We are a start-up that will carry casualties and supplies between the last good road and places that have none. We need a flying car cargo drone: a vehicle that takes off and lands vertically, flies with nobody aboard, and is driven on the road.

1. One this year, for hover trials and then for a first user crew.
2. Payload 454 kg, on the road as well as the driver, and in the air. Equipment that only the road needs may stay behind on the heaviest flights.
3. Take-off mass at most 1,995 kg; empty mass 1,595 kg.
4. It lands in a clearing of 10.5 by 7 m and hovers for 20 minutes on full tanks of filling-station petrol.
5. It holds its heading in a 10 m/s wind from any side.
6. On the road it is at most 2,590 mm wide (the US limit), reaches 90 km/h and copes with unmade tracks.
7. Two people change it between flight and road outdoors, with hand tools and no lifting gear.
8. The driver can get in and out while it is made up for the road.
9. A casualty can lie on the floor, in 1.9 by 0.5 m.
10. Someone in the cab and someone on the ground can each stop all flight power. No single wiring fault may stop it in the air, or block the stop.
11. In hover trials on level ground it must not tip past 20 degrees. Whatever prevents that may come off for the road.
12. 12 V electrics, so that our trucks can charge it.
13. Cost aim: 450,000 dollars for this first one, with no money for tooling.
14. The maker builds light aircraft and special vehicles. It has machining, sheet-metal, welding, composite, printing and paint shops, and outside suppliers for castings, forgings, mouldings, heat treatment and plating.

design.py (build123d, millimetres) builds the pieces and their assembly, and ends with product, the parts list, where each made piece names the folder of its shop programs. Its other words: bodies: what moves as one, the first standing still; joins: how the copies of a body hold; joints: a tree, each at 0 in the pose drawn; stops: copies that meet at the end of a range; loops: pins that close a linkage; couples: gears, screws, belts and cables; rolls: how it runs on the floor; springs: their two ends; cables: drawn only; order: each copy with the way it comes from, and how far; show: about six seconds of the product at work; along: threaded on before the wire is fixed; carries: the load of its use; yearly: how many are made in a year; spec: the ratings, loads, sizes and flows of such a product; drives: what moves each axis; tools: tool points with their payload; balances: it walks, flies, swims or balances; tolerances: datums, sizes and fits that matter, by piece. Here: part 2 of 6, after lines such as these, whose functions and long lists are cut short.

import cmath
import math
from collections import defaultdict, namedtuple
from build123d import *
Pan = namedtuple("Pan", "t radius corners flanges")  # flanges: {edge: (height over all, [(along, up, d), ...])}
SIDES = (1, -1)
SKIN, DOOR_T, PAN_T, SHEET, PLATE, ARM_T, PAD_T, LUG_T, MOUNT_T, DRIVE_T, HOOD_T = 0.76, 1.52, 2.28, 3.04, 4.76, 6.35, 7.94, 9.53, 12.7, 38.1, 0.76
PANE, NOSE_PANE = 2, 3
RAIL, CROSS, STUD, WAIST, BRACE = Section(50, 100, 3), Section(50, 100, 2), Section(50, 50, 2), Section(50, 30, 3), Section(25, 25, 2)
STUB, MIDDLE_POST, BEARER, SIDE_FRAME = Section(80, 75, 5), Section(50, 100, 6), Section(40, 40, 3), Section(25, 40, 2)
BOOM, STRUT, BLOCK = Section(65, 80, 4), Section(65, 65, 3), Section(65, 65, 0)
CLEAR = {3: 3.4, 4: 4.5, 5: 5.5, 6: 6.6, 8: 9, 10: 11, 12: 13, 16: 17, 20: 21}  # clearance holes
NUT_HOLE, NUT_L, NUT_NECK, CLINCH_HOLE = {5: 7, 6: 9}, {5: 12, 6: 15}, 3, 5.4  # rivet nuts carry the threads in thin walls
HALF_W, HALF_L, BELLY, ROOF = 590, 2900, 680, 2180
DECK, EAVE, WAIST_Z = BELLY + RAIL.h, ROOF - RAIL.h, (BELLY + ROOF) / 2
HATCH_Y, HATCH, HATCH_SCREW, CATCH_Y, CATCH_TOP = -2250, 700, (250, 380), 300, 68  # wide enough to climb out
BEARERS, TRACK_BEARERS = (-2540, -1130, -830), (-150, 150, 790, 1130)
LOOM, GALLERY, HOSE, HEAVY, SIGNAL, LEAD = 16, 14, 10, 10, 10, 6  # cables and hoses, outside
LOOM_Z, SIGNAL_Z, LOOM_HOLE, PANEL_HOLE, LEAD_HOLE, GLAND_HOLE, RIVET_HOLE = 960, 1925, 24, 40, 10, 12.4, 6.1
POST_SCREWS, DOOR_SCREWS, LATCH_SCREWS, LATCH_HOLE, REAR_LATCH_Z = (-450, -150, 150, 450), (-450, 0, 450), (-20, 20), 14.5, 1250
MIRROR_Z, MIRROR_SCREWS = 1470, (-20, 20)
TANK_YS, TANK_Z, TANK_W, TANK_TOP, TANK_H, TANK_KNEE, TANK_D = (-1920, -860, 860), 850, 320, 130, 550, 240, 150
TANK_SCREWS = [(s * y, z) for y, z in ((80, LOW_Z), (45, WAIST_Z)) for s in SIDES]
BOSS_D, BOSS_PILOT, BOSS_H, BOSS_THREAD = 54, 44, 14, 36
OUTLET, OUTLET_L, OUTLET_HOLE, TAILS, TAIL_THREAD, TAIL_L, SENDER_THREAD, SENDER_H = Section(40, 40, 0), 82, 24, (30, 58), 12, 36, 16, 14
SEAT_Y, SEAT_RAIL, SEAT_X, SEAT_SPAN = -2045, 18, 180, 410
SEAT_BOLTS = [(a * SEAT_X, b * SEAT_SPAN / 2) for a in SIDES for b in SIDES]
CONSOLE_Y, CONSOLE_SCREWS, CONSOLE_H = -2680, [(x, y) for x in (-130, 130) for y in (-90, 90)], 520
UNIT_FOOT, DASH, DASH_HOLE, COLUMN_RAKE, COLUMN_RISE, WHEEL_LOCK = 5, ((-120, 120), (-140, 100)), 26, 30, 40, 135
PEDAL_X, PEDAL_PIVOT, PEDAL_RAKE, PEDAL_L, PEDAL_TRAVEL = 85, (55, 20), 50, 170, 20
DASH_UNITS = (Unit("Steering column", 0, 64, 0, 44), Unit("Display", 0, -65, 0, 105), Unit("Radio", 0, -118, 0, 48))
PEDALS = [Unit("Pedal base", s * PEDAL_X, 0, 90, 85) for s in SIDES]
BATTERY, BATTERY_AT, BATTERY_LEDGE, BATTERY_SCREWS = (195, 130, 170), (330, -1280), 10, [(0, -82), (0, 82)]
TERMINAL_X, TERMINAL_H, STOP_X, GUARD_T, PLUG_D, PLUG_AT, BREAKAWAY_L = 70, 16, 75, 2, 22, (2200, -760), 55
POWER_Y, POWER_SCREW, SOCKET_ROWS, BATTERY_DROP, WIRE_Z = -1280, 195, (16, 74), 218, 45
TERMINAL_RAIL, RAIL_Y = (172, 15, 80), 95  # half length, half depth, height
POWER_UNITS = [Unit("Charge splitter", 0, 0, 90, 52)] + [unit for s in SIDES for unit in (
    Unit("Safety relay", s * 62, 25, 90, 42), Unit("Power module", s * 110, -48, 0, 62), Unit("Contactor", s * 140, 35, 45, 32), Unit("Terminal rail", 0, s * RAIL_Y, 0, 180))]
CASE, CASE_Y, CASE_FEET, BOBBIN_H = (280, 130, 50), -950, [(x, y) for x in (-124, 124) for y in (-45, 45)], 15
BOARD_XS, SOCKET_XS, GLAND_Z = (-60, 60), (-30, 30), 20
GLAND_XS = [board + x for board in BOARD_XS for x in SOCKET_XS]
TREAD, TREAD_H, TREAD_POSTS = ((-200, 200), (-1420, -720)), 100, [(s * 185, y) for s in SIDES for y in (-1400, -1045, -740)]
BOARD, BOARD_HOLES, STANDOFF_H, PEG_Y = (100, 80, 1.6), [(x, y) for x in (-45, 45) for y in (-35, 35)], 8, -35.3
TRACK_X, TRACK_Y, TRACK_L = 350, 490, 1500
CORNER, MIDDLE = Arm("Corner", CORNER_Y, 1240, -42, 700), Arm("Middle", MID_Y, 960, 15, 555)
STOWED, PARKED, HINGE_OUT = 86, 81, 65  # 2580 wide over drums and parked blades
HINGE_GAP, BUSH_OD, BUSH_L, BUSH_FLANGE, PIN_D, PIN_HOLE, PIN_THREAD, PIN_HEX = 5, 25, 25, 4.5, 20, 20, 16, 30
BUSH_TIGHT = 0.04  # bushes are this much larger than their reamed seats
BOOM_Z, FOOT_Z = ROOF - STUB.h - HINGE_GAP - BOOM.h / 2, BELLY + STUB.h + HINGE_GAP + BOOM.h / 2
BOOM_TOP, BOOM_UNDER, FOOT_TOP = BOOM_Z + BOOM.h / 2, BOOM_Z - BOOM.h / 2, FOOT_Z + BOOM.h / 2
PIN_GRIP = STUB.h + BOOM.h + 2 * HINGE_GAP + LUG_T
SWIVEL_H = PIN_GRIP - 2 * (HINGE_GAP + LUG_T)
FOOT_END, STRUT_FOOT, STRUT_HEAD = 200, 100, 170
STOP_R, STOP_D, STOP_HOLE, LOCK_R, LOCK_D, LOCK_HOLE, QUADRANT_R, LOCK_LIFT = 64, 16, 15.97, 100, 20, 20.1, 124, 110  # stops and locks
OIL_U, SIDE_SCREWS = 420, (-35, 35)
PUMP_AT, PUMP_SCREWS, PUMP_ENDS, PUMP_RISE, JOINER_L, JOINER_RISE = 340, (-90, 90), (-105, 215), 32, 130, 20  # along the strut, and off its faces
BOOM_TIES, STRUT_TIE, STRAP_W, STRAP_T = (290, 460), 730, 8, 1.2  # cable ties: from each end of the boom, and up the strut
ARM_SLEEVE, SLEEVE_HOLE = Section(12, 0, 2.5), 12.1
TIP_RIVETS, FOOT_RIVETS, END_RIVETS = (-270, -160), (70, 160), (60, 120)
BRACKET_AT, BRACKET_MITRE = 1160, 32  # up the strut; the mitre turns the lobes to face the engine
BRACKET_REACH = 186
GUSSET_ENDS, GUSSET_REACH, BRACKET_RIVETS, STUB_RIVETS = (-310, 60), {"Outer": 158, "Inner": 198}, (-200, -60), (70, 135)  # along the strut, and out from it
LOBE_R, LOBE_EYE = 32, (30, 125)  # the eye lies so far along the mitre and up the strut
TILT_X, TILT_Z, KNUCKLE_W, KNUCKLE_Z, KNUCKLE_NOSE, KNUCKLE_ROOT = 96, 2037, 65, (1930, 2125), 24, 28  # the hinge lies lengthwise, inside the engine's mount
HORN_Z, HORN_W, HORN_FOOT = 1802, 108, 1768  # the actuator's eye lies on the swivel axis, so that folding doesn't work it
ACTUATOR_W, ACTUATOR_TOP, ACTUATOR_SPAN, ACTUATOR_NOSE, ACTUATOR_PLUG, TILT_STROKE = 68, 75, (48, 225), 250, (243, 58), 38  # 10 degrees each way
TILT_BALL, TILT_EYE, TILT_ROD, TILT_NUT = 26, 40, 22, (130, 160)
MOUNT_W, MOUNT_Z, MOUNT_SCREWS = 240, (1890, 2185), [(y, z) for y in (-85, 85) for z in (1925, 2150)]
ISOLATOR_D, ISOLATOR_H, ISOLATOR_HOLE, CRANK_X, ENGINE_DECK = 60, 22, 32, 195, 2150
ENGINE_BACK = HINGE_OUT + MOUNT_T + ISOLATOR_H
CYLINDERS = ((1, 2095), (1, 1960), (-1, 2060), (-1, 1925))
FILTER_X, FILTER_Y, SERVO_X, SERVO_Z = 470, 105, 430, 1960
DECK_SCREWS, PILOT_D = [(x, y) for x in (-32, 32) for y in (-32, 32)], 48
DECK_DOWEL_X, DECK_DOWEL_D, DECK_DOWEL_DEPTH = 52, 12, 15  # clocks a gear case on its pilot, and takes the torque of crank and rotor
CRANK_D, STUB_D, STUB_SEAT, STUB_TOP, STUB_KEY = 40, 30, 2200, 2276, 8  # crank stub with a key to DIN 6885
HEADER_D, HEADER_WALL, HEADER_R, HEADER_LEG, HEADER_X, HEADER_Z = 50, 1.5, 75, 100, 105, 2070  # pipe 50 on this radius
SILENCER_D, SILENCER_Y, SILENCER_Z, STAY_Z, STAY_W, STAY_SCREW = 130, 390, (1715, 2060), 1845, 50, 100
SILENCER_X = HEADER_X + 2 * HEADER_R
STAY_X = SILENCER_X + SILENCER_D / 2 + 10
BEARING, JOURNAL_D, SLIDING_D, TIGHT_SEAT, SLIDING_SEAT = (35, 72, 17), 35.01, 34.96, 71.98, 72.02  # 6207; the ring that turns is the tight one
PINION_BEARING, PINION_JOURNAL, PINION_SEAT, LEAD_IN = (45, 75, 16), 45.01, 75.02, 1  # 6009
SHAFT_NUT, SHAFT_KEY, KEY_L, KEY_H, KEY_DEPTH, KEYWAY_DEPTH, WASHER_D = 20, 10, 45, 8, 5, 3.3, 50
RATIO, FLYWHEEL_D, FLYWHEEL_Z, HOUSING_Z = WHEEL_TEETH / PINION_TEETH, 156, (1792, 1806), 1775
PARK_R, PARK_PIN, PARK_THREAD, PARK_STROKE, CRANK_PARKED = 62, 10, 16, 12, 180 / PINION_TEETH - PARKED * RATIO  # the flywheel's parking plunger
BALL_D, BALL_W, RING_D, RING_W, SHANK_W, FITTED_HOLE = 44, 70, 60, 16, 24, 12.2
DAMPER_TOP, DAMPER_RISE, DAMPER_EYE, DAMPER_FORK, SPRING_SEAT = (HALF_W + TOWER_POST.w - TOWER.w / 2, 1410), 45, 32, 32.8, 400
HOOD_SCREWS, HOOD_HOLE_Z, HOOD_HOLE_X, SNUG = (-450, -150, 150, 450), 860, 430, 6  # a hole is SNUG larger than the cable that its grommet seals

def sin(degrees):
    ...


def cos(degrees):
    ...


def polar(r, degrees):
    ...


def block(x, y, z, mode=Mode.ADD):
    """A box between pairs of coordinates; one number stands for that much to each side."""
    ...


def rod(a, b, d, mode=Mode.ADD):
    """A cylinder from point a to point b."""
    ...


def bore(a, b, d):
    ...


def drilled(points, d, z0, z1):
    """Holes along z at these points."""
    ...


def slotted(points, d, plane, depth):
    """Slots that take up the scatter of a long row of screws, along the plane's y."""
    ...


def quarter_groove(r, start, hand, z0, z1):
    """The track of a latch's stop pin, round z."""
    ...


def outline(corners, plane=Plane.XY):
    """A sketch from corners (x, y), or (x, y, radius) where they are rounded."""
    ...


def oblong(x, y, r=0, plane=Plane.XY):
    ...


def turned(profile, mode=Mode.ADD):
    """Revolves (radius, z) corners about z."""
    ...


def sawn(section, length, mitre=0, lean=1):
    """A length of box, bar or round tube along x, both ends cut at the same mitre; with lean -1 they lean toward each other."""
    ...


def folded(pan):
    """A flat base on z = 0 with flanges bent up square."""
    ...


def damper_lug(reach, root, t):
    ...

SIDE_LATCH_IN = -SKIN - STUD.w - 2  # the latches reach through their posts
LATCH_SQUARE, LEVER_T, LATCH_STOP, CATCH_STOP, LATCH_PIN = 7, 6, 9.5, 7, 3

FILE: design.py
def latch_base(inside, hand):
    """The handle's pin runs a quarter turn in its groove, from level to upright; its detents lie inside"""
    with BuildPart() as base:
        extrude(oblong((-30, 30), (-13, 13), 8), 3)
        rod((0, 0, inside + 0.1), (0, 0, 0), LATCH_HOLE - 0.8)
        drilled([(0, 0)], 10.1, inside, 3)
        drilled([(z, 0) for z in LATCH_SCREWS], CLEAR[5], 0, 3)
        add(quarter_groove(LATCH_STOP, -90, hand, 1, 3), mode=Mode.SUBTRACT)
    return base.part


def latch_handle(inside):
    """Its tongue lies over the door's edge, toward -y."""
    with BuildPart() as handle:
        extrude(oblong((-10, 10), (-60, 10), 9, Plane.XY.offset(7)), 6)
        rod((0, 0, 3.1), (0, 0, 8), 24)
        rod((0, -45, SHEET), (0, -45, 8), 16)
        rod((0, -LATCH_STOP, 1.2), (0, -LATCH_STOP, 4), LATCH_PIN)
        rod((0, 0, inside), (0, 0, 4), 10)
        block(LATCH_SQUARE / 2, LATCH_SQUARE / 2, (inside - LEVER_T + 0.5, inside))
        rod((0, 0, inside - LEVER_T - 9), (0, 0, inside), 6)
    return handle.part


def make_port_latch_base():
    return latch_base(SIDE_LATCH_IN, -1)


def make_starboard_latch_base():
    return latch_base(SIDE_LATCH_IN, 1)


def make_side_latch_handle():
    return latch_handle(SIDE_LATCH_IN)


def make_inside_handle():
    with BuildPart() as lever:
        extrude(oblong((-10, 10), (-90, 10), 9), LEVER_T)
        block(LATCH_SQUARE / 2 + 0.05, LATCH_SQUARE / 2 + 0.05, LEVER_T, Mode.SUBTRACT)
    return lever.part


def make_hatch_frame():
    half = HATCH / 2
    with BuildPart() as rim:
        extrude(oblong((-half - 20, half + 20), (-half - 42, half + 42), 30), 3)
        extrude(oblong((-half - 6, half + 6), (-half - 6, half + 6), 36), 20)
        extrude(oblong((-half, half), (-half, half), 30), 20, mode=Mode.SUBTRACT)
        for s in SIDES:
            block((s * 100, s * 120), (-half - 22, -half - 5), (0, 30))
        rod((-120, -half - 14, 25), (120, -half - 14, 25), 6)
        block(40, (half - 1, half + 5), (6, 13), Mode.SUBTRACT)  # the catch's keeper
        drilled([(a * HATCH_SCREW[0], b * HATCH_SCREW[1]) for a in SIDES for b in SIDES], CLEAR[5], 0, 3)
    return rim.part


def make_hatch_lid():
    half = HATCH / 2
    with BuildPart() as lid:
        for wall, mode in ((0, Mode.ADD), (3, Mode.SUBTRACT)):
            loft([oblong((-w + wall, w - wall), (-w + wall, w - wall), 36, Plane.XY.offset(z)) for w, z in ((half + 4, 20), (half - 30, 52 - wall), (half - 110, 72 - wall))], mode=mode)
        rod((-99.9, -half - 14, 25), (99.9, -half - 14, 25), 10)
        block(99.9, (-half - 14, -half + 4), (22, 27))
        bore((-100, -half - 14, 25), (100, -half - 14, 25), 6.1)
        rod((0, CATCH_Y, 13), (0, CATCH_Y, CATCH_TOP), 24)
        drilled([(0, CATCH_Y)], 8.1, 13, CATCH_TOP)
        add(Pos(0, CATCH_Y, 0) * quarter_groove(CATCH_STOP, 90, 1, 13, 16), mode=Mode.SUBTRACT)
    return lid.part


def make_hatch_catch():
    with BuildPart() as catch:
        turned([(0, -12), (9, -12), (9, 12.9), (4, 12.9), (4, CATCH_TOP + 0.1), (9, CATCH_TOP + 0.1), (9, CATCH_TOP + 3), (0, CATCH_TOP + 3)])
        extrude(oblong((-9, 9), (-9, HATCH / 2 + 4 - CATCH_Y), 8, Plane.XY.offset(6.9)), 6)
        block(4, 30, (-26, -10))
        block(4, 25, (CATCH_TOP + 2, CATCH_TOP + 16))  # the outside grip
        rod((0, CATCH_STOP, 12), (0, CATCH_STOP, 15.5), LATCH_PIN)
    return catch.part


def roof_foot():
    extrude(oblong((-30, 30), (-14, 14), 10), 3)
    drilled([(x, 0) for x in MIRROR_SCREWS], CLEAR[5], 0, 3)


def make_mirror():
    with BuildPart() as glass:
        roof_foot()
        rod((0, 0, 0), (0, 0, 200), 14)
        extrude(oblong((-70, 70), (190, 290), 20, Plane.XZ.offset(-15)), 30)
    return glass.part


def make_camera():
    with BuildPart() as camera:
        roof_foot()
        rod((0, 0, 0), (0, 0, 90), 16)
        extrude(oblong((-30, 30), (85, 135), 8, Plane.XZ.offset(-22)), 44)
        rod((0, 0, 110), (0, -34, 110), 28)
    return camera.part


def make_antenna():
    with BuildPart() as antenna:
        roof_foot()
        turned([(0, 0), (12, 0), (12, 45), (8, 55), (0, 55)])
    return antenna.part


# ================================================================ Fuel tanks: a folded pan welded to a back plate

TANK_CORNERS = [(-TANK_W / 2, 0), (TANK_W / 2, 0), (TANK_W / 2, TANK_KNEE), (TANK_TOP / 2, TANK_H), (-TANK_TOP / 2, TANK_H), (-TANK_W / 2, TANK_KNEE)]
TANK = Pan(PAN_T, 3, TANK_CORNERS, {k: (TANK_D, [(0, TANK_D / 2, BOSS_PILOT + 0.3 if k else OUTLET_HOLE)] if k in (0, 3) else []) for k in range(6)})
TANK_EDGE = TANK.radius + TANK.t


def make_tank_pan():
    with BuildPart() as tank:
        folded(TANK)
    return tank.part


def make_tank_back():
    half, top = TANK_W / 2 + 12, TANK_TOP / 2 + 12
    low, high = BELLY + 25 - TANK_Z, WAIST_Z + 14 - TANK_Z
    with BuildPart() as back:
        extrude(outline([(-half, low, 10), (half, low, 10), (half, TANK_KNEE, 10), (top, TANK_H, 10), (top, high, 10), (-top, high, 10), (-top, TANK_H, 10), (-half, TANK_KNEE, 10)]), PAN_T)
        drilled([(y, z - TANK_Z) for y, z in TANK_SCREWS], CLEAR[6], 0, PAN_T)
    return back.part


def make_tank_boss():
    with BuildPart() as boss:
        turned([(0, -3), (BOSS_PILOT / 2 - 0.5, -3), (BOSS_PILOT / 2, -2.5), (BOSS_PILOT / 2, 0), (BOSS_D / 2, 0), (BOSS_D / 2, BOSS_H - 1), (BOSS_D / 2 - 1, BOSS_H), (0, BOSS_H)])
        drilled([(0, 0)], BOSS_THREAD, -3, BOSS_H)
    return boss.part


def make_filler_cap():
    with BuildPart() as cap:
        turned([(0, -12), (BOSS_THREAD / 2, -12), (BOSS_THREAD / 2, 0), (27, 0), (27, 14, 3), (0, 14)])
        block(24, 4, (14, 22))
    return cap.part


def make_tank_outlet():
    """A manifold that is welded under the tank. Fuel runs down round the level sender's probe to four ports."""
    with BuildPart() as outlet:
        sawn(OUTLET, OUTLET_L)
        bore((0, 0, 0), (OUTLET_L, 0, 0), SENDER_THREAD)
        drilled([(x, 0) for x in TAILS], TAIL_THREAD, -OUTLET.h, OUTLET.h)
    return outlet.part


def hex_fitting(d, length, across, height):
    """A male thread under a hexagon."""
    with BuildSketch() as head:
        RegularPolygon(across / 2, 6, major_radius=False)
    extrude(head.sketch, height)
    rod((0, 0, -length), (0, 0, 0), d)


def make_level_sender():
    with BuildPart() as sender:
        hex_fitting(SENDER_THREAD, 14, 22, SENDER_H)
        rod((0, 0, 0), (0, 0, -TANK_H), 8)
    return sender.part


def make_fuel_cock():
    with BuildPart() as cock:
        hex_fitting(TAIL_THREAD, 10, 17, 22)
        rod((0, 0, 0), (0, 0, TAIL_L), 9)
        block(3, (8, 16), (2, 26))  # its handle, drawn fixed
    return cock.part


def make_check_valve():
    """It opens at 80 mbar, more than the 50 of a full tank: fuel leaves only while a pump draws it."""
    with BuildPart() as valve:
        hex_fitting(TAIL_THREAD, 10, 17, 22)
        rod((0, 0, 0), (0, 0, TAIL_L), 9)
    return valve.part


def make_port_plug():
    with BuildPart() as plug:
        hex_fitting(TAIL_THREAD, 10, 17, 7)
    return plug.part


# ================================================================ Cabin equipment

def make_seat():
    with BuildPart() as seat:
        shell = [(-260, 150, 25), (-260, 230, 25), (130, 170, 60), (260, 760, 80), (265, 950, 25), (335, 950, 25), (330, 740, 80), (190, 100, 60)]
        extrude(outline(shell, Plane.YZ.offset(-200)), 400)
        for s in SIDES:
            extrude(outline([(-240, 150, 20), (-200, 290, 40), (80, 300, 40), (190, 700, 30), (300, 700, 20), (180, 110, 20)], Plane.YZ.offset(s * 200)), s * 40)
            block((s * (SEAT_X - 18), s * (SEAT_X + 18)), SEAT_SPAN / 2 + 25, (0, SEAT_RAIL))
            block((s * (SEAT_X - 18), s * (SEAT_X + 18)), 120, (5, 140))
        drilled(SEAT_BOLTS, 12, 0, SEAT_RAIL)
    return seat.part


def unit_screws(units):
    return [(round(u.x + s * u.span * cos(u.turn), 3), round(u.y + s * u.span * sin(u.turn), 3)) for u in units for s in SIDES]


def unit_foot(piece, half):
    """The flange by which a bought unit is screwed down."""
    span = next(u.span for u in (*DASH_UNITS, *PEDALS, *POWER_UNITS) if u.piece == piece)
    block(span + 6, half, (0, UNIT_FOOT))
    drilled([(s * span, 0) for s in SIDES], CLEAR[4], 0, UNIT_FOOT)


def make_console_base():
    with BuildPart() as base:
        extrude(oblong((-150, 150), (-110, 110), 15), PAD_T)
        drilled(CONSOLE_SCREWS, CLEAR[6], 0, PAD_T)
        drilled(unit_screws(PEDALS), 4, 0, PAD_T)
    return base.part


CONSOLE_POST_L = CONSOLE_H - 2 * PAD_T


def make_console_post():
    with BuildPart() as tube:
        sawn(RAIL, CONSOLE_POST_L)
    return tube.part


def make_dash_plate():
    with BuildPart() as dash:
        extrude(oblong(*DASH, 15), PAD_T)
        drilled([(s * STOP_X, 0) for s in SIDES], 22, 0, PAD_T)
        drilled([(0, DASH_UNITS[0].y + 8)], DASH_HOLE, 0, PAD_T)
        drilled(unit_screws(DASH_UNITS), 4, 0, PAD_T)
    return dash.part


def on_column(along):
    return 0, along * cos(COLUMN_RAKE), COLUMN_RISE + along * sin(COLUMN_RAKE)


def make_steering_column():
    with BuildPart() as column:
        unit_foot("Steering column", 20)
        block(35, 32, (0, 75))
        rod(on_column(0), on_column(110), 40)
        bore(on_column(20), on_column(110), 20.1)
    return column.part


def make_steering_wheel():
    with BuildPart() as wheel:
        turned([(0, 20.1), (10, 20.1), (10, 110.1), (24, 110.1), (30, 160), (0, 160)])
        turned([(118, 142, 10), (144, 142, 10), (144, 168, 10), (118, 168, 10)])
        block(125, 20, (152, 158))
    return wheel.part


def make_display():
    with BuildPart() as display:
        unit_foot("Display", 15)
        block(95, 15, (0, 130))
        block(78, (14, 15), (25, 118), Mode.SUBTRACT)
    return display.part


def make_radio():
    with BuildPart() as radio:
        unit_foot("Radio", 18)
        block(40, 18, (0, 55))
        rod((28, 0, 55), (28, 0, 190), 9)
    return radio.part


def make_pedal_base():
    """Its return springs, stops and two angle sensors lie inside"""
    x, z = PEDAL_PIVOT
    with BuildPart() as base:
        unit_foot("Pedal base", 30)
        for s in SIDES:
            block((x - 16, x + 16), (s * 14.1, s * 30), (0, z + 14))
        rod((x, -20, z), (x, 20, z), 10)
    return base.part


def make_pedal():
    """About its pivot, which lies along y."""
    with BuildPart() as pedal:
        rod((0, -14, 0), (0, 14, 0), 22)
        block((-PEDAL_L, 0), 14, 5)
        block((-PEDAL_L, -60), 30, (0, 8))
        bore((0, -14, 0), (0, 14, 0), 10.1)
    return pedal.part


def make_stop_button():
    with BuildPart() as button:
        turned([(0, -15), (11, -15), (11, 0), (15, 0), (15, 14), (20, 14), (20, 28, 6), (0, 28)])
    return button.part


def make_stop_guard():
    """Stands higher than the button, so that only a finger reaches it."""
    with BuildPart() as guard:
        turned([(11.1, 0), (30, 0), (33, 40), (30, 40), (27, GUARD_T), (11.1, GUARD_T)])
    return guard.part


def make_key_switch():  # its key is drawn fixed
    with BuildPart() as switch:
        turned([(0, -15), (11, -15), (11, 0), (15, 0), (15, 12, 2), (0, 12)])
        block(1.2, 11, (12, 36))
    return switch.part


def make_battery():
    length, width, height = BATTERY
    with BuildPart() as battery:
        extrude(oblong((-length / 2, length / 2), (-width / 2, width / 2), 6), height)
        block(length / 2 - 10, width / 2 + 8, (0, BATTERY_LEDGE))
        for s in SIDES:
            rod((s * TERMINAL_X, 0, height), (s * TERMINAL_X, 0, height + TERMINAL_H), 16)
    return battery.part


def make_battery_clamp():
    """A frame that drops over the battery and holds its ledges down."""
    x, y = BATTERY[0] / 2 + 0.3, BATTERY[1] / 2 + 0.3
    with BuildPart() as clamp:
        extrude(oblong((-x - 15, x + 15), (-y - 28, y + 28), 15), PLATE)
        extrude(oblong((-x, x), (-y, y), 6), PLATE, mode=Mode.SUBTRACT)
        drilled(BATTERY_SCREWS, CLEAR[6], 0, PLATE)
    return clamp.part


def make_power_plate():
    half = RAIL_Y + TERMINAL_RAIL[1]
    with BuildPart() as plate:
        extrude(oblong((-POWER_SCREW - 12, POWER_SCREW + 12), (-half, half), 8), PAD_T)
        drilled([(s * POWER_SCREW, 0) for s in SIDES], CLEAR[6], 0, PAD_T)
        drilled(unit_screws(POWER_UNITS), 4, 0, PAD_T)
    return plate.part


def make_terminal_rail():
    """Its terminals and their keyed plugs are drawn as one"""
    length, depth, height = TERMINAL_RAIL
    with BuildPart() as rail:
        unit_foot("Terminal rail", depth)
        block(length, depth, (0, height))
    return rail.part


def make_contactor():
    """With its studs and its coil's tabs under boots."""
    with BuildPart() as contactor:
        unit_foot("Contactor", 12)
        rod((0, 0, 0), (0, 0, 70), 46)
        for a in (45, 135):
            rod((*polar(-32, a), WIRE_Z), (*polar(32, a), WIRE_Z), 16)
    return contactor.part


def make_power_module():
    with BuildPart() as module:
        unit_foot("Power module", 18)
        block(55, 18, (0, 82))
    return module.part


def make_safety_relay():
    with BuildPart() as relay:
        unit_foot("Safety relay", 11.25)
        block(35, 11.25, (0, 82))
    return relay.part


def make_charge_splitter():
    with BuildPart() as splitter:
        unit_foot("Charge splitter", 25)
        block(45, 25, (0, 55))
    return splitter.part


def make_tread_plate():
    """Keeps feet and cargo off the power plate, the controllers and their leads."""
    with BuildPart() as tread:
        extrude(oblong(*TREAD, 15), SHEET)
        drilled(TREAD_POSTS, CLEAR[6] + 0.4, 0, SHEET)  # ISO 273 coarse
    return tread.part


def make_tread_post():
    with BuildPart() as spacer:
        with BuildSketch():
            RegularPolygon(6.5, 6, major_radius=False)
        extrude(amount=TREAD_H)
        rod((0, 0, -NUT_L[6]), (0, 0, 0), 6)
        drilled([(0, 0)], 6, TREAD_H - 12, TREAD_H)
    return spacer.part


def box_corners(length, width):
    return [(-length / 2, -width / 2), (length / 2, -width / 2), (length / 2, width / 2), (-length / 2, width / 2)]


LID_SCREW_Z, STANDOFFS = CASE[2] - 12, [(board + x, y) for board in BOARD_XS for x, y in BOARD_HOLES]
TRAY = Pan(PAN_T, 3, box_corners(*CASE[:2]), {0: (CASE[2], [(x, GLAND_Z, GLAND_HOLE) for x in GLAND_XS]), 1: (CASE[2] - 2, [(0, LID_SCREW_Z, CLINCH_HOLE)]), 2: (CASE[2], []), 3: (CASE[2] - 2, [(0, LID_SCREW_Z, CLINCH_HOLE)])})
TRAY_EDGE = TRAY.radius + TRAY.t
LID_LIFT = CASE[2] + SKIN
LID = Pan(SKIN, 1.5, box_corners(CASE[0] + 2 * TRAY_EDGE - 2.6, CASE[1] + 2 * TRAY_EDGE), {k: (22, [(0, LID_LIFT - LID_SCREW_Z, CLEAR[4])]) for k in (1, 3)})


def make_controller_tray():
    with BuildPart() as tray:
        folded(TRAY)
        drilled(CASE_FEET, CLEAR[6], 0, PAN_T)
        drilled(STANDOFFS, 4.2, 0, PAN_T)
    return tray.part


def make_controller_lid():
    with BuildPart() as lid:
        folded(LID)
    return lid.part


def make_flight_controller():
    length, width, t = BOARD
    with BuildPart() as board:
        extrude(oblong((-length / 2, length / 2), (-width / 2, width / 2)), t)
        drilled(BOARD_HOLES, 3.2, 0, t)
        drilled([(x, PEG_Y) for x in SOCKET_XS], 3, 0, t)  # the pegs of two Micro-Fit sockets
    return board.part


def make_bobbin():
    with BuildPart() as bobbin:
        turned([(0, -NUT_L[6]), (3, -NUT_L[6]), (3, 0), (10, 0), (10, BOBBIN_H), (3, BOBBIN_H), (3, 4), (0, 4)])
    return bobbin.part


def make_standoff():
    with BuildPart() as standoff:
        turned([(1.5, 0), (2.1, 0), (2.1, STANDOFF_H), (1.5, STANDOFF_H)])
    return standoff.part


def make_clinch_nut():
    with BuildPart() as nut:
        turned([(2, -0.9), (CLINCH_HOLE / 2, -0.9), (CLINCH_HOLE / 2, 0), (3.95, 0), (3.95, 2), (2, 2)])
    return nut.part


def rivet_nut(d):
    """Flush with the wall; the bulge that is drawn up behind the wall is left out"""
    r, length = NUT_HOLE[d] / 2, NUT_L[d]
    with BuildPart() as nut:
        turned([(d / 2, -length), (r - 0.4, -length), (r, 0.4 - length), (r, 0), (d / 2 + 0.3, 0), (d / 2 + 0.3, -NUT_NECK), (d / 2, -NUT_NECK)])
    return nut.part


def make_rivet_nut_m5():
    return rivet_nut(5)


def make_rivet_nut_m6():
    return rivet_nut(6)


def make_gland():
    with BuildPart() as gland:
        turned([(3.5, -8), (6, -8), (6, 0), (7.5, 0), (7.5, 3.5), (6, 3.5), (6, 5.5), (8.3, 5.5), (8.3, 17), (6, 22), (3.5, 22)])
    return gland.part


def make_floor_track():
    with BuildPart() as track:
        block(17, TRACK_L / 2, (0, 12))
        block(10, TRACK_L / 2, (5, 12), Mode.SUBTRACT)
        slotted([(0, y - TRACK_Y) for y in TRACK_BEARERS], CLEAR[6], Plane.XY, 5)
    return track.part


def grommet(hole, wall):
    """Its lip snaps out behind the wall."""
    r, bore_r, lip, back = hole / 2, hole / 2 - min(SNUG / 2, hole / 4), min(0.8, hole / 24), -wall - 0.1
    with BuildPart() as ring:
        turned([(bore_r, back - 2.5), (r - 0.3, back - 2.5), (r + lip, back - 0.5), (r + lip, back), (r, back), (r, 0), (r + 4, 0), (r + 4, 3), (bore_r, 3)])
    return ring.part


def make_grommet():
    return grommet(LOOM_HOLE, RAIL.wall)


def make_deep_grommet():
    return grommet(LOOM_HOLE, MIDDLE_POST.wall)


def make_floor_grommet():
    return grommet(PANEL_HOLE, PAN_T)


def make_sheet_grommet():
    return grommet(PANEL_HOLE, SKIN)


def make_roof_grommet():
    return grommet(LEAD_HOLE, SKIN)


def make_pane_grommet():
    return grommet(LEAD_HOLE, PANE)


def make_loom_seal():
    return grommet(LOOM + SNUG, HOOD_T)


def make_lead_seal():
    return grommet(LEAD + SNUG, HOOD_T)


def make_charge_seal():
    return grommet(HEAVY + SNUG, HOOD_T)


def make_tether_socket():
    with BuildPart() as socket:
        turned([(0, -8), (6, -8), (6, 0), (10, 0), (10, 14), (6, 14), (6, 3), (0, 3)])
    return socket.part


def make_breakaway_plug():
    with BuildPart() as plug:
        turned([(0, 3), (6, 3), (6, 14), (9, 14), (9, 36), (4, BREAKAWAY_L), (0, BREAKAWAY_L)])
    return plug.part


def make_tether_plug():
    with BuildPart() as plug:
        turned([(0, 0), (5, 0), (PLUG_D / 2 - 2, 25), (PLUG_D / 2 - 2, 50), (PLUG_D / 2, 50), (PLUG_D / 2, 70), (0, 70)])
    return plug.part


# ================================================================ Arms: welded triangles, drawn in (u, z)

def strut_rise(arm):
    """The strut's length and its angle from upright."""
    run, rise = arm.length - STRUT_HEAD - STRUT_FOOT, BOOM_UNDER - FOOT_TOP
    return math.hypot(run, rise), math.degrees(math.atan2(run, rise))


def on_strut(arm, z, off=0):
    """The point at height z that lies off the strut's centre line, outward if positive."""
    lean = strut_rise(arm)[1]
    return STRUT_FOOT + (z - FOOT_TOP) * sin(lean) / cos(lean) + off / cos(lean), z


def up_strut(arm, along, off=0):
    """The point so far along the strut from its foot, and off its centre line."""
    lean = strut_rise(arm)[1]
    return STRUT_FOOT + along * sin(lean) + off * cos(lean), FOOT_TOP + along * cos(lean) - off * sin(lean)


def head_rivets(arm):
    return [strut_rise(arm)[0] - along for along in END_RIVETS]


def strut_rivets(arm):
    return [*END_RIVETS, *head_rivets(arm)]

def boom(arm):
    start = BLOCK.w / 2
    with BuildPart() as tube:
        sawn(BOOM, arm.length - BLOCK.w)
        for r, d in ((STOP_R, STOP_HOLE), (LOCK_R, LOCK_HOLE)):
            drilled([(r - start, 0), (arm.length - r - start, 0)], d, -BOOM.h, BOOM.h)
        for u in (middle + u - start for middle in (OIL_U, arm.regulator) for u in SIDE_SCREWS):
            bore((u, -BOOM.w, 0), (u, BOOM.w, 0), SLEEVE_HOLE)
        for u in (arm.length + u - start for u in TIP_RIVETS):
            bore((u, -BOOM.w, 0), (u, BOOM.w, 0), RIVET_HOLE)
    return tube.part


def strut(arm):
    with BuildPart() as tube:
        sawn(STRUT, *strut_rise(arm))
        drilled([(along, 0) for along in strut_rivets(arm)], RIVET_HOLE, -STRUT.h, STRUT.h)
        drilled([(PUMP_AT + along, 0) for along in SIDE_SCREWS], SLEEVE_HOLE, -STRUT.h, STRUT.h)
        for along in PUMP_SCREWS:
            bore((PUMP_AT + along, -STRUT.w, 0), (PUMP_AT + along, STRUT.w, 0), SLEEVE_HOLE)
        for along in BRACKET_RIVETS * (arm is CORNER):
            bore((BRACKET_AT + along, -STRUT.w, 0), (BRACKET_AT + along, STRUT.w, 0), RIVET_HOLE)
    return tube.part


def tip_gusset(arm):
    low, inset = BOOM_TOP - SWIVEL_H + 8, STRUT.w / 2 - 8
    with BuildPart() as gusset:
        extrude(outline([(arm.length + 24, BOOM_TOP - 8, 5), (arm.length - 330, BOOM_TOP - 8, 5), (arm.length - 330, BOOM_UNDER + 8, 5),
                         (*on_strut(arm, 1880, -inset), 5), (*on_strut(arm, 1850, inset), 5), (arm.length - 45, low, 5), (arm.length + 24, low, 5)]), SHEET)
        drilled([(arm.length + u, BOOM_Z) for u in TIP_RIVETS] + [up_strut(arm, along) for along in head_rivets(arm)], RIVET_HOLE, 0, SHEET)
    return gusset.part


def foot_gusset(arm):
    low, inset = FOOT_Z - BOOM.h / 2 + 8, STRUT.w / 2 - 8
    with BuildPart() as gusset:
        extrude(outline([(-24, low, 5), (FOOT_END - 8, low, 5), (*on_strut(arm, 960, inset), 5), (*on_strut(arm, 990, -inset), 5), (55, FOOT_TOP - 8, 5), (-24, FOOT_TOP - 8, 5)]), SHEET)
        drilled([(u, FOOT_Z) for u in FOOT_RIVETS] + [up_strut(arm, along) for along in END_RIVETS], RIVET_HOLE, 0, SHEET)
    return gusset.part


def make_corner_boom():
    return boom(CORNER)


def make_middle_boom():
    return boom(MIDDLE)


def make_corner_strut():
    return strut(CORNER)


def make_middle_strut():
    return strut(MIDDLE)


def make_arm_sleeve():
    """Bonded through a boom or strut, so that a screw can be tightened without crushing it."""
    with BuildPart() as tube:
        sawn(ARM_SLEEVE, STRUT.w)
    return tube.part


def make_corner_tip_gusset():
    return tip_gusset(CORNER)


def make_middle_tip_gusset():
    return tip_gusset(MIDDLE)


def make_corner_foot_gusset():
    return foot_gusset(CORNER)


def make_middle_foot_gusset():
    return foot_gusset(MIDDLE)


BRACKET_L, MITRE_HALF = BRACKET_REACH - STRUT.h / 2, STRUT.w / 2 / cos(BRACKET_MITRE)


def make_bracket_stub():
    """From its mitred end to the strut."""
    with BuildPart() as stub:
        sawn(STRUT, BRACKET_L, BRACKET_MITRE, 0)
        for out in STUB_RIVETS:
            bore((BRACKET_REACH - out, -STRUT.w, 0), (BRACKET_REACH - out, STRUT.w, 0), RIVET_HOLE)
    return stub.part


GUSSET_RIVETS = [(along, 0) for along in BRACKET_RIVETS] + [(0, out) for out in STUB_RIVETS]


def bracket_gusset(out):
    """One on the strut's outer face and one on its inner face box the stub in. x runs up the strut."""
    (low, high), inset = GUSSET_ENDS, STRUT.w / 2 - 8
    with BuildPart() as gusset:
        extrude(outline([(low, -inset, 5), (high, -inset, 5), (high, inset, 5), (inset, out, 5), (-STRUT.h, out, 5), (low, inset, 5)]), SHEET)
        drilled(GUSSET_RIVETS, RIVET_HOLE, 0, SHEET)
    return gusset.part


def make_outer_gusset():
    return bracket_gusset(GUSSET_REACH["Outer"])


def make_inner_gusset():
    return bracket_gusset(GUSSET_REACH["Inner"])


def lobe(middle, half, foot):
    """A cheek of the actuator's fork; y runs up the strut from the stub's centre line."""
    (x, y), top = LOBE_EYE, STRUT.h / 2
    lean = math.degrees(math.atan2(x - middle, y - top))
    across, down = polar(LOBE_R, -lean)
    with BuildPart() as cheek:
        with BuildSketch():
            with BuildLine():
                ThreePointArc((x + across, y + down), (x - down, y + across), (x - across, y - down))
                Polyline((x - across, y - down), (middle - half, top + 5), (middle - half, foot), (middle + half, foot), (middle + half, top + 5), (x + across, y + down))
            make_face()
        extrude(amount=PAD_T)
        drilled([LOBE_EYE], FITTED_HOLE, 0, PAD_T)
    return cheek.part


def make_outer_lobe():
    """It also caps the stub."""
    return lobe(0, MITRE_HALF + 4, -STRUT.h / 2 - 5)


def make_inner_lobe():
    """It stands on the stub, from wall to wall."""
    return lobe((DAMPER_FORK + PAD_T / 2) * sin(BRACKET_MITRE) / cos(BRACKET_MITRE), MITRE_HALF - 4, STRUT.h / 2)


def make_foot():
    with BuildPart() as tube:
        sawn(BOOM, FOOT_END - BLOCK.w / 2)
        for u in FOOT_RIVETS:
            bore((u - BLOCK.w / 2, -BOOM.w, 0), (u - BLOCK.w / 2, BOOM.w, 0), RIVET_HOLE)
    return tube.part


def hinge_block(height):
    with BuildPart() as solid:
        sawn(BLOCK, height)
        bore((0, 0, 0), (height, 0, 0), BUSH_OD)
    return solid.part


def make_hinge_block():
    return hinge_block(BOOM.h)


def make_swivel_block():
    return hinge_block(SWIVEL_H)


CHEEK_Y = KNUCKLE_W / 2 + HINGE_GAP
TILT_GRIP = 2 * (CHEEK_Y + LUG_T)
PIN_HEAD, PIN_SHANK, TILT_SHANK, PIN_THREAD_L = 10, PIN_GRIP - 0.5, TILT_GRIP - 0.5, 27


def pivot_pin(shank):
    r, thread, end = PIN_D / 2 - 0.02, PIN_THREAD / 2, -shank - PIN_THREAD_L
    with BuildPart() as pin:
        turned([(0, end), (thread - 1.5, end), (thread, end + 1.5), (thread, -shank), (r - 0.4, -shank), (r, 1 - shank), (r, 0), (0, 0)])
        with BuildSketch():
            RegularPolygon(PIN_HEX / 2, 6, major_radius=False)
        extrude(amount=PIN_HEAD)
    return pin.part


def make_hinge_pin():
    return pivot_pin(PIN_SHANK)


def make_tilt_pin():
    return pivot_pin(TILT_SHANK)


def flanged_bush(d, outside, length, flange_d, flange):
    with BuildPart() as bush:
        turned([(d / 2, -length), (outside / 2 - 0.5, -length), (outside / 2, 0.5 - length), (outside / 2, 0), (flange_d / 2, 0), (flange_d / 2, flange), (d / 2 + 0.5, flange), (d / 2, flange - 0.5)])
    return bush.part


def make_hinge_bush():
    return flanged_bush(PIN_D + 0.03, BUSH_OD + BUSH_TIGHT, BUSH_L, 40, BUSH_FLANGE)


def make_foot_bush():
    """It has no flange: the upper hinge alone sets the arm's height, and this one floats by HINGE_GAP each way."""
    r, outside = PIN_D / 2 + 0.015, (BUSH_OD + BUSH_TIGHT) / 2
    with BuildPart() as bush:
        turned([(r, -BUSH_L), (outside - 0.5, -BUSH_L), (outside, 0.5 - BUSH_L), (outside, 0), (r + 0.5, 0), (r, -0.5)])
    return bush.part


def make_lock_pin():  # the balls that keep it in are left out
    with BuildPart() as pin:
        turned([(0, -105), (LOCK_D / 2 - 1, -105), (LOCK_D / 2, -104), (LOCK_D / 2, 0), (13, 0), (13, 16), (17, 18), (17, 24), (5, 24), (5, 30), (0, 30)])
    return pin.part


def make_oil_tank():
    """Lies against the boom on its face y = 0."""
    with BuildPart() as tank:
        extrude(oblong((-70, 70), (0, 85), 22, Plane.XY.offset(-50)), 110)
        chamfer(tank.edges().group_by(Axis.Z)[-1], 12)
        rod((0, 42, 60), (0, 42, 88), 44)
        for u in SIDE_SCREWS:
            bore((u, 0, 0), (u, 20, 0), 6)
    return tank.part


def make_regulator():
    """Lies against the boom on its face y = 0."""
    with BuildPart() as case:
        extrude(oblong((-45, 45), (-30, 30), 6, Plane.XZ), -18)
        with Locations([(u, 24, 0) for u in range(-36, 37, 12)]):
            Box(3, 12, 60)  # cooling fins
        for u in SIDE_SCREWS:
            bore((u, 0, 0), (u, 17, 0), 6)
    return case.part


FILTER_SPAN, FILTER_D, UNION_D, UNION_L = (110, 200), 50, 12, 12


def make_fuel_pump():
    """With the rail that also carries its filter; it lies along x on the strut's outer face."""
    with BuildPart() as pump:
        block((PUMP_SCREWS[0] - 10, FILTER_SPAN[1]), 14, (0, PUMP_RISE - FILTER_D / 2 - 1))
        rod((-70, 0, PUMP_RISE), (70, 0, PUMP_RISE), 46)
        rod((PUMP_ENDS[0], 0, PUMP_RISE), (0, 0, PUMP_RISE), 9)
        rod((0, 0, PUMP_RISE), (FILTER_SPAN[0] + UNION_L, 0, PUMP_RISE), UNION_D)
        for x in (-45, 45):
            rod((x - 7, 0, PUMP_RISE), (x + 7, 0, PUMP_RISE), 53)  # clamps
        clip = [(sum(FILTER_SPAN) / 2 + s * 10, 0, PUMP_RISE) for s in SIDES]
        rod(*clip, FILTER_D + 4)
        bore(*clip, FILTER_D)
        for x in PUMP_SCREWS:
            rod((x, 0, 0), (x, 0, 20), 16)
            drilled([(x, 0)], 6, 0, 17)
    return pump.part


def make_fuel_filter():
    (start, end), r = FILTER_SPAN, FILTER_D / 2
    with BuildPart() as can:
        turned([(0, start), (r, start, 6), (r, end, 6), (4.5, end), (4.5, PUMP_ENDS[1]), (0, PUMP_ENDS[1])])
        drilled([(0, 0)], UNION_D, start, start + UNION_L + 4)
    return can.part


def make_loom_joiner():
    """Plug and socket, mated; it lies along x on the strut's side."""
    half = JOINER_L / 2
    with BuildPart() as joiner:
        rod((-half, 0, JOINER_RISE), (half, 0, JOINER_RISE), 28)
        rod((-14, 0, JOINER_RISE), (14, 0, JOINER_RISE), 36)  # bayonet ring
        for x in SIDE_SCREWS:
            block((x - 9, x + 9), 12, (0, JOINER_RISE))
            drilled([(x, 0)], 6, 0, 17)
    return joiner.part


def cable_tie(section, room):
    """Round a tube that lies along x, and a cable on its -z side."""
    y, z = section.w / 2, section.h / 2
    with BuildPart() as tie:
        for t, mode in ((STRAP_T, Mode.ADD), (0, Mode.SUBTRACT)):
            half = [(y + t, z + t), (y + t, -z - t), (3, -z - room - t)]
            extrude(outline(half + [(-a, b) for a, b in half[::-1]], Plane.YZ), STRAP_W / 2, both=True, mode=mode)
    return tie.part


def make_boom_tie():
    return cable_tie(BOOM, SIGNAL + 1)


def make_strut_tie():
    return cable_tie(STRUT, HOSE + 6)


def bracket_axes(away):
    """In the arm: the middle of the stub's mitred end, and the ways up the strut, along the mitre and square out of it."""
    (u, z), lean = up_strut(CORNER, BRACKET_AT), strut_rise(CORNER)[1]
    up, face, side = Vector(sin(lean), 0, cos(lean)), Vector(cos(lean), 0, -sin(lean)), Vector(0, away, 0)
    return Vector(u, away * BRACKET_REACH, z), up, face * cos(BRACKET_MITRE) - side * sin(BRACKET_MITRE), face * sin(BRACKET_MITRE) + side * cos(BRACKET_MITRE)


def actuator_eyes(away):
    """In the arm: the pivots at the engine's foot and between the lobes."""
    end, up, along, square = bracket_axes(away)
    return Vector(CORNER.length, 0, HORN_Z), end + along * LOBE_EYE[0] + up * LOBE_EYE[1] - square * DAMPER_FORK / 2


ACTUATOR_L = math.dist(*actuator_eyes(1))


def make_tilt_actuator():
    """From its rear eye at the origin along x. The motor lies round the roller screw, and the driver on top, under a ribbed lid."""
    (back, front), half, (plug, plug_z) = ACTUATOR_SPAN, ACTUATOR_W / 2, ACTUATOR_PLUG
    with BuildPart() as case:
        block(ACTUATOR_SPAN, half, (-half, ACTUATOR_TOP))
        chamfer(case.edges().filter_by(Axis.X), 4)
        with Locations([(x, s * half, (half + ACTUATOR_TOP) / 2 + 4) for x in range(back + 18, front - 10, 20) for s in SIDES]):
            Box(6, 6, ACTUATOR_TOP - half, mode=Mode.SUBTRACT)
        rod((front, 0, 0), (ACTUATOR_NOSE, 0, 0), 48)
        rod((front, 0, plug_z), (plug, 0, plug_z), 24)
        block((0, back), 14, 6)
        rod((0, 0, -6), (0, 0, 6), TILT_EYE)
        Sphere(TILT_BALL / 2 + 0.05, mode=Mode.SUBTRACT)
        bore((TILT_NUT[0] - TILT_STROKE, 0, 0), (TILT_NUT[1] + TILT_STROKE, 0, 0), 30.1)
        bore((TILT_NUT[1], 0, 0), (ACTUATOR_NOSE, 0, 0), TILT_ROD + 0.1)
    return case.part


def make_tilt_rod():
    """Drawn at mid stroke. Its wide eye keeps the case upright between the lobes; the key that keeps it from turning lies inside"""
    half = DAMPER_FORK / 2 - 1.5
    with BuildPart() as stem:
        rod((TILT_NUT[0], 0, 0), (TILT_NUT[1], 0, 0), 30)
        rod((TILT_NUT[1], 0, 0), (ACTUATOR_L, 0, 0), TILT_ROD)
        rod((ACTUATOR_L, 0, -half), (ACTUATOR_L, 0, half), TILT_EYE)
        drilled([(ACTUATOR_L, 0)], 20, -half, half)
        with Locations((ACTUATOR_L, 0, 0)):
            Sphere(TILT_BALL / 2 + 0.05, mode=Mode.SUBTRACT)
    return stem.part


def make_tilt_ball():
    half = DAMPER_FORK / 2 - 0.1
    with BuildPart() as ball:
        Sphere(TILT_BALL / 2)
        rod((0, 0, -half), (0, 0, half), 17)
        drilled([(0, 0)], 12.1, -half, half)
    return ball.part


# ================================================================ Engine units: a four-cylinder two-stroke boxer with its crank upright

def make_mount_plate():
    with BuildPart() as plate:
        extrude(oblong((-MOUNT_W / 2, MOUNT_W / 2), MOUNT_Z, 15), MOUNT_T)
        extrude(oblong((35 - MOUNT_W / 2, MOUNT_W / 2 - 35), (MOUNT_Z[0] + 95, MOUNT_Z[1] - 95), 20), MOUNT_T, mode=Mode.SUBTRACT)
        drilled(MOUNT_SCREWS, ISOLATOR_HOLE, 0, MOUNT_T)
    return plate.part


def make_tilt_plate():
    """A corner engine's mount. The knuckle stands in its window, and its tongue reaches down to the actuator."""
    (low, high), half, tongue = MOUNT_Z, MOUNT_W / 2, HORN_W / 2
    edge = [(tongue, HORN_FOOT - 5, 8), (tongue, low, 15), (half, low, 15), (half, high, 15)]
    window = [(CHEEK_Y - 1, KNUCKLE_Z[0] - 10, 5), (CHEEK_Y - 1, TILT_Z - 30, 3), (half - 40, TILT_Z - 30, 12), (half - 40, TILT_Z + 30, 12), (CHEEK_Y - 1, TILT_Z + 30, 3), (CHEEK_Y - 1, KNUCKLE_Z[1] + 10, 5)]
    with BuildPart() as plate:
        for side, mode in ((edge, Mode.ADD), (window, Mode.SUBTRACT)):
            extrude(outline(side + [(-y, z, r) for y, z, r in side[::-1]]), MOUNT_T, mode=mode)
        drilled(MOUNT_SCREWS, ISOLATOR_HOLE, 0, MOUNT_T)
    return plate.part


def make_tilt_cheek():
    """Two on the plate's engine side carry the tilt pin, and stiffen its tongue."""
    back, front = HINGE_OUT + MOUNT_T, TILT_X + KNUCKLE_NOSE
    with BuildPart() as cheek:
        extrude(outline([(back, HORN_FOOT + 5), (back + 12, HORN_FOOT + 5, 4), (back + 28, MOUNT_Z[0] - 20, 30), (front, MOUNT_Z[0] + 10, 20), (front, TILT_Z + 22, 20), (back + 10, TILT_Z + 78, 4), (back, TILT_Z + 78)]), LUG_T)
        drilled([(TILT_X, TILT_Z)], PIN_HOLE, 0, LUG_T)
    return cheek.part


def knuckle_outline():
    (low, high), nose = KNUCKLE_Z, TILT_X + KNUCKLE_NOSE
    return outline([(HINGE_OUT, low, 2), (HINGE_OUT + 22, low, 6), (nose, TILT_Z - 14, 20), (nose, TILT_Z + 14, 20), (HINGE_OUT + 22, high, 6), (HINGE_OUT, high, 2)])


def make_tilt_knuckle():
    """Joins the upright swivel to the level tilt hinge."""
    with BuildPart() as knuckle:
        extrude(knuckle_outline(), KNUCKLE_W)
        drilled([(TILT_X, TILT_Z)], BUSH_OD, 0, KNUCKLE_W)
    return knuckle.part


def make_swivel_lug():
    with BuildPart() as lug:
        with BuildSketch():
            Circle(KNUCKLE_ROOT)
            Rectangle(HINGE_OUT, 2 * KNUCKLE_ROOT, align=(Align.MAX, Align.CENTER))
            Circle(PIN_HOLE / 2, mode=Mode.SUBTRACT)
        extrude(amount=LUG_T)
    return lug.part


def make_horn_lug():
    return damper_lug(HINGE_OUT, 2 * KNUCKLE_ROOT, PAD_T)


def make_isolator():
    """Half of an engine mount, one on each side of the plate. The screw clamps their steel sleeves, and the plate floats in the rubber."""
    spigot, r = ISOLATOR_HOLE / 2, ISOLATOR_D / 2
    with BuildPart() as isolator:
        turned([(5.25, -MOUNT_T / 2), (spigot - 1, -MOUNT_T / 2), (spigot, 1 - MOUNT_T / 2), (spigot, 0), (r, 0), (r, 3), (r - 2, ISOLATOR_H / 2), (r, ISOLATOR_H - 3), (r, ISOLATOR_H), (5.25, ISOLATOR_H)])
    return isolator.part


def make_lift_engine():
    c = CRANK_X
    with BuildPart() as engine:
        extrude(oblong((c - 70, c + 70), (-80, 80), 25, Plane.XY.offset(1865)), ENGINE_DECK - 1865)
        rod((c, 0, ENGINE_DECK), (c, 0, ENGINE_DECK + 5), PILOT_D - 0.05)
        rod((c + 5, 0, HOUSING_Z), (c + 5, 0, 1865), 190)  # housing of flywheel, generator and crank sensor
        rod((c + 50, 45, 1660), (c + 50, 45, HOUSING_Z), 76)  # starter
        block((c + 80, STAY_X), STAY_SCREW + 15, (STAY_Z - 20, STAY_Z + 15))
        for s, z in CYLINDERS:
            rod((c, s * 75, z), (c, s * 270, z), 92)
            with Locations([(c, s * y, z) for y in range(102, 270, 27)]):
                Box(124, 8, 120)  # cooling fins
            rod((c, s * 270, z), (c, s * 305, z), 20)  # spark plug
            rod((c - 30, s * 172, z), (HEADER_X, s * 172, z), 30)
        for s in SIDES:  # exhaust manifolds
            levels = [z for side, z in CYLINDERS if side == s]
            rod((HEADER_X, s * 172, min(levels) - 20), (HEADER_X, s * 172, max(levels) + 20), 48)
            rod((HEADER_X, s * 172, 2010), (HEADER_X, s * SILENCER_Y, 2010), 44)
            rod((HEADER_X, s * SILENCER_Y, 1980), (HEADER_X, s * SILENCER_Y, HEADER_Z + 20), HEADER_D + 8)
            bore((HEADER_X, s * SILENCER_Y, HEADER_Z), (HEADER_X, s * SILENCER_Y, HEADER_Z + 20), HEADER_D + 2)
            bore((HEADER_X, s * SILENCER_Y, 2000), (HEADER_X, s * SILENCER_Y, HEADER_Z), HEADER_D - 4)
            bore((STAY_X, s * STAY_SCREW, STAY_Z), (STAY_X - 20, s * STAY_SCREW, STAY_Z), 8)
        for y, z in MOUNT_SCREWS:
            rod((ENGINE_BACK, y, z), (c - 46, y, z), ISOLATOR_D - 2)
            bore((ENGINE_BACK, y, z), (ENGINE_BACK + 28, y, z), 10)
        drilled([(c + x, y) for x, y in DECK_SCREWS], 8, ENGINE_DECK - 24, ENGINE_DECK)
        drilled([(c + DECK_DOWEL_X, 0)], DECK_DOWEL_D + 0.05, ENGINE_DECK - DECK_DOWEL_DEPTH - 2, ENGINE_DECK)
        drilled([(c, 0)], CRANK_D + 0.1, ENGINE_DECK - 60, ENGINE_DECK + 5)
        drilled([(c, 0)], STUB_D + 4, FLYWHEEL_Z[1], ENGINE_DECK)
        drilled([(c, 0)], FLYWHEEL_D + 4, FLYWHEEL_Z[0] - 2, FLYWHEEL_Z[1] + 2)
        drilled([(c, -PARK_R)], PARK_THREAD, HOUSING_Z, FLYWHEEL_Z[0])
    return engine.part


def make_intake():
    """Reed block, four throttle bodies, ignition coils and the engine's controller."""
    face = CRANK_X + 70
    with BuildPart() as intake:
        block((face, face + 45), 55, (1885, 2135))
        block((face + 45, SERVO_X), 30, (1905, 2090))
        for s, z in CYLINDERS:
            block((face + 20, face + 75), (s * 30, s * (FILTER_Y + 35)), (z - 38, z + 38))
            rod((face + 75, s * FILTER_Y, z), (FILTER_X - 60, s * FILTER_Y, z), 54)
            rod((FILTER_X - 60, s * FILTER_Y, z), (FILTER_X, s * FILTER_Y, z), 78)
            rod((face + 105, 0, z), (face + 105, s * (FILTER_Y + 50), z), 22)
        for s in SIDES:
            block((STAY_X + 45, SERVO_X + 10), (s * 20, s * 80), (1800, 1880))
            block((STAY_X + 50, SERVO_X - 10), (s * 20, s * 30), (1880, 1905))
            rod((STAY_X + 80, s * 50, 1800), (STAY_X + 80, s * 50, 1760), 26)
            bore((SERVO_X, 0, SERVO_Z + s * 48), (SERVO_X - 14, 0, SERVO_Z + s * 48), 4)
        bore((SERVO_X, 0, SERVO_Z + 20), (SERVO_X - 30, 0, SERVO_Z + 20), 12.2)
    return intake.part


def make_air_filter():
    with BuildPart() as element:
        turned([(0, 0), (43, 0), (43, 26), (38, 26), (38, 22), (0, 22)])
        for y in (-18, 0, 18):
            block((y - 2, y + 2), 28, (22, 25))
    return element.part


def make_crankshaft():
    with BuildPart() as crank:
        turned([(0, ENGINE_DECK - 59.9), (CRANK_D / 2, ENGINE_DECK - 59.9), (CRANK_D / 2, STUB_SEAT - 1), (CRANK_D / 2 - 0.5, STUB_SEAT), (STUB_D / 2, STUB_SEAT), (STUB_D / 2, STUB_TOP - 1), (STUB_D / 2 - 1, STUB_TOP), (0, STUB_TOP)])
        block((0, STUB_D / 2 + 3), STUB_KEY / 2 - 0.02, (STUB_SEAT + 10, STUB_TOP - 8))
        drilled([(0, 0)], 10, STUB_TOP - 30, STUB_TOP)
        rod((0, 0, FLYWHEEL_Z[0]), (0, 0, ENGINE_DECK), STUB_D)  # its throws are left out
        rod((0, 0, FLYWHEEL_Z[0]), (0, 0, FLYWHEEL_Z[1]), FLYWHEEL_D)
        drilled([polar(PARK_R, -90 - CRANK_PARKED)], PARK_PIN + 0.4, *FLYWHEEL_Z)
    return crank.part


PARK_NOSE, PARK_BODY = FLYWHEEL_Z[0] - 2 - HOUSING_Z, 26


def make_plunger_body():
    with BuildPart() as body:
        with BuildSketch():
            RegularPolygon(11, 6, major_radius=False)
        extrude(amount=-PARK_BODY)
        rod((0, 0, 0), (0, 0, PARK_NOSE), PARK_THREAD)
        drilled([(0, 0)], PARK_PIN + 0.06, -PARK_BODY, PARK_NOSE)
        drilled([(0, 0)], 14, -22, PARK_STROKE - 18)
    return body.part


def make_plunger_pin():
    """Drawn pulled out and latched, for flight; its spring and latch lie inside"""
    r = PARK_PIN / 2
    with BuildPart() as pin:
        turned([(0, -58), (15, -58, 3), (15, -48), (r, -PARK_BODY - PARK_STROKE - 2), (r, -22), (6.8, -22), (6.8, -18), (r, -18), (r, PARK_NOSE - 1), (r - 1, PARK_NOSE), (0, PARK_NOSE)])
    return pin.part


def make_throttle_servo():
    with BuildPart() as servo:
        extrude(oblong((-40, 40), (-17, 17), 4), 62)
        extrude(oblong((-55, 55), (-17, 17), 4), 4)
        drilled([(s * 48, 0) for s in SIDES], CLEAR[4], 0, 4)
        drilled([(20, 0)], 12.1, 0, 20)
    return servo.part


def make_throttle_shaft():
    """The servo's output; its tongue turns the butterflies' linkage."""
    with BuildPart() as shaft:
        rod((0, 0, -18), (0, 0, 19.9), 12)
        block(5, 2, (-28, -18))
    return shaft.part


def make_throttle_spindle():
    with BuildPart() as spindle:
        rod((0, 0, -29.9), (0, 0, -18.1), 12)
        block(7, 2.05, (-28.1, -18), Mode.SUBTRACT)
    return spindle.part


def make_exhaust_loop():
    with BuildPart() as pipe:
        with BuildLine(Plane.XZ) as path:
            Line((0, 0), (0, HEADER_LEG))
            ThreePointArc((0, HEADER_LEG), (HEADER_R, HEADER_LEG + HEADER_R), (2 * HEADER_R, HEADER_LEG))
            Line((2 * HEADER_R, HEADER_LEG), (2 * HEADER_R, 0))
        with BuildSketch():
            Circle(HEADER_D / 2)
            Circle(HEADER_D / 2 - HEADER_WALL, mode=Mode.SUBTRACT)
        sweep(path=path.line)
    return pipe.part


def make_exhaust_clamp():
    """Steps from the engine's socket, which ends at z = 0, to the loop."""
    r = HEADER_D / 2
    with BuildPart() as clamp:
        turned([(r + 4, -20), (r + 5.5, -20), (r + 5.5, 2), (r + 1.5, 6), (r + 1.5, 25), (r, 25), (r, 0), (r + 4, 0)])
        block(4, (r + 4.5, r + 20), (-18, 0))
        block(4, (r + 1, r + 20), (0, 23))
        for z in (-9, 14):
            rod((-14, r + 13, z), (14, r + 13, z), 10)  # its screws
    return clamp.part


def silencer(side):
    r, (low, high), pad = SILENCER_D / 2, SILENCER_Z, STAY_X - SILENCER_X
    with BuildPart() as can:
        turned([(0, low), (r, low, 8), (r, STAY_Z - 30), (r + 3, STAY_Z - 30), (r + 3, STAY_Z + 30), (r, STAY_Z + 30), (r, high, 10), (HEADER_D / 2 + 3, high + 4),
                (HEADER_D / 2 + 3, HEADER_Z + 20), (HEADER_D / 2 + 0.1, HEADER_Z + 20), (HEADER_D / 2 + 0.1, HEADER_Z), (HEADER_D / 2 - 2, HEADER_Z), (HEADER_D / 2 - 2, high - 40), (0, high - 40)])
        block((r - 10, pad), 20, (STAY_Z - 24, STAY_Z + 24))
        bore((pad, 0, STAY_Z), (pad - 18, 0, STAY_Z), 8)
        rod((0, 0, low + 55), (0, side * (r + 40), low + 55), 42)
        bore((0, side * r, low + 55), (0, side * (r + 40), low + 55), 38)
    return can.part


def make_left_silencer():
    return silencer(1)


def make_right_silencer():
    return silencer(-1)


def make_silencer_band():
    r = SILENCER_D / 2
    with BuildPart() as band:
        turned([(r, 0), (r + 1, 0), (r + 1, 14), (r, 14)])
        block((r + 0.5, r + 10), 12, (1, 13))
    return band.part


def make_silencer_stay():
    """Its slots take up the scatter of the loops' length, and its own spring that of their span."""
    with BuildPart() as stay:
        extrude(oblong((-SILENCER_Y - 20, SILENCER_Y + 20), (-STAY_W / 2, STAY_W / 2), 8), SHEET)
        drilled([(s * STAY_SCREW, 0) for s in SIDES], CLEAR[8], 0, SHEET)
        slotted([(s * SILENCER_Y, 0) for s in SIDES], CLEAR[8], Plane.XY, SHEET)
    return stay.part


def washer(d, outside):
    with BuildPart() as disc:
        with BuildSketch():
            Circle(outside / 2)
            Circle(CLEAR[d] / 2, mode=Mode.SUBTRACT)
        extrude(amount=PLATE)
    return disc.part


def make_thick_washer():
    return washer(10, 42)


def make_mount_washer():
    return washer(10, ISOLATOR_D)


def make_shaft_washer():
    return washer(SHAFT_NUT, WASHER_D)


def ball_row(d, outside, width, play=0, mode=Mode.ADD):
    """A bearing's balls as one ring that turns with the inner race"""
    with Locations((0, 0, width / 2)):
        Torus((d + outside) / 4, 0.15 * (outside - d) + play, mode=mode)


def inner_ring(d, outside, width):
    pitch = (d + outside) / 4 - 0.025
    with BuildPart() as ring:
        turned([(d / 2 + 1, 0), (pitch, 0), (pitch, width), (d / 2 + 1, width), (d / 2, width - 1), (d / 2, 1)])
        ball_row(d, outside, width)
    return ring.part


def outer_ring(d, outside, width):
    pitch, r = (d + outside) / 4 + 0.025, outside / 2
    with BuildPart() as ring:
        turned([(pitch, 0), (r - 1, 0), (r, 1), (r, width - 1), (r - 1, width), (pitch, width)])
        ball_row(d, outside, width, 0.05, Mode.SUBTRACT)
    return ring.part


def make_bearing_inner():
    return inner_ring(*BEARING)


def make_bearing_outer():
    return outer_ring(*BEARING)


def make_pinion_bearing_inner():
    return inner_ring(*PINION_BEARING)


def make_pinion_bearing_outer():
    return outer_ring(*PINION_BEARING)


# ---- Toothed belt reduction, 2.5 : 1, which keeps the crank's sense
# The crank's 120 N m pull 2360 N; the 12 teeth in mesh bear about 3400 N at 6500 rpm.

DRIVE_TOP, CLAMP_Z, JOURNAL = ENGINE_DECK + DRIVE_T, STUB_TOP + 2, BEARING[0] / 2
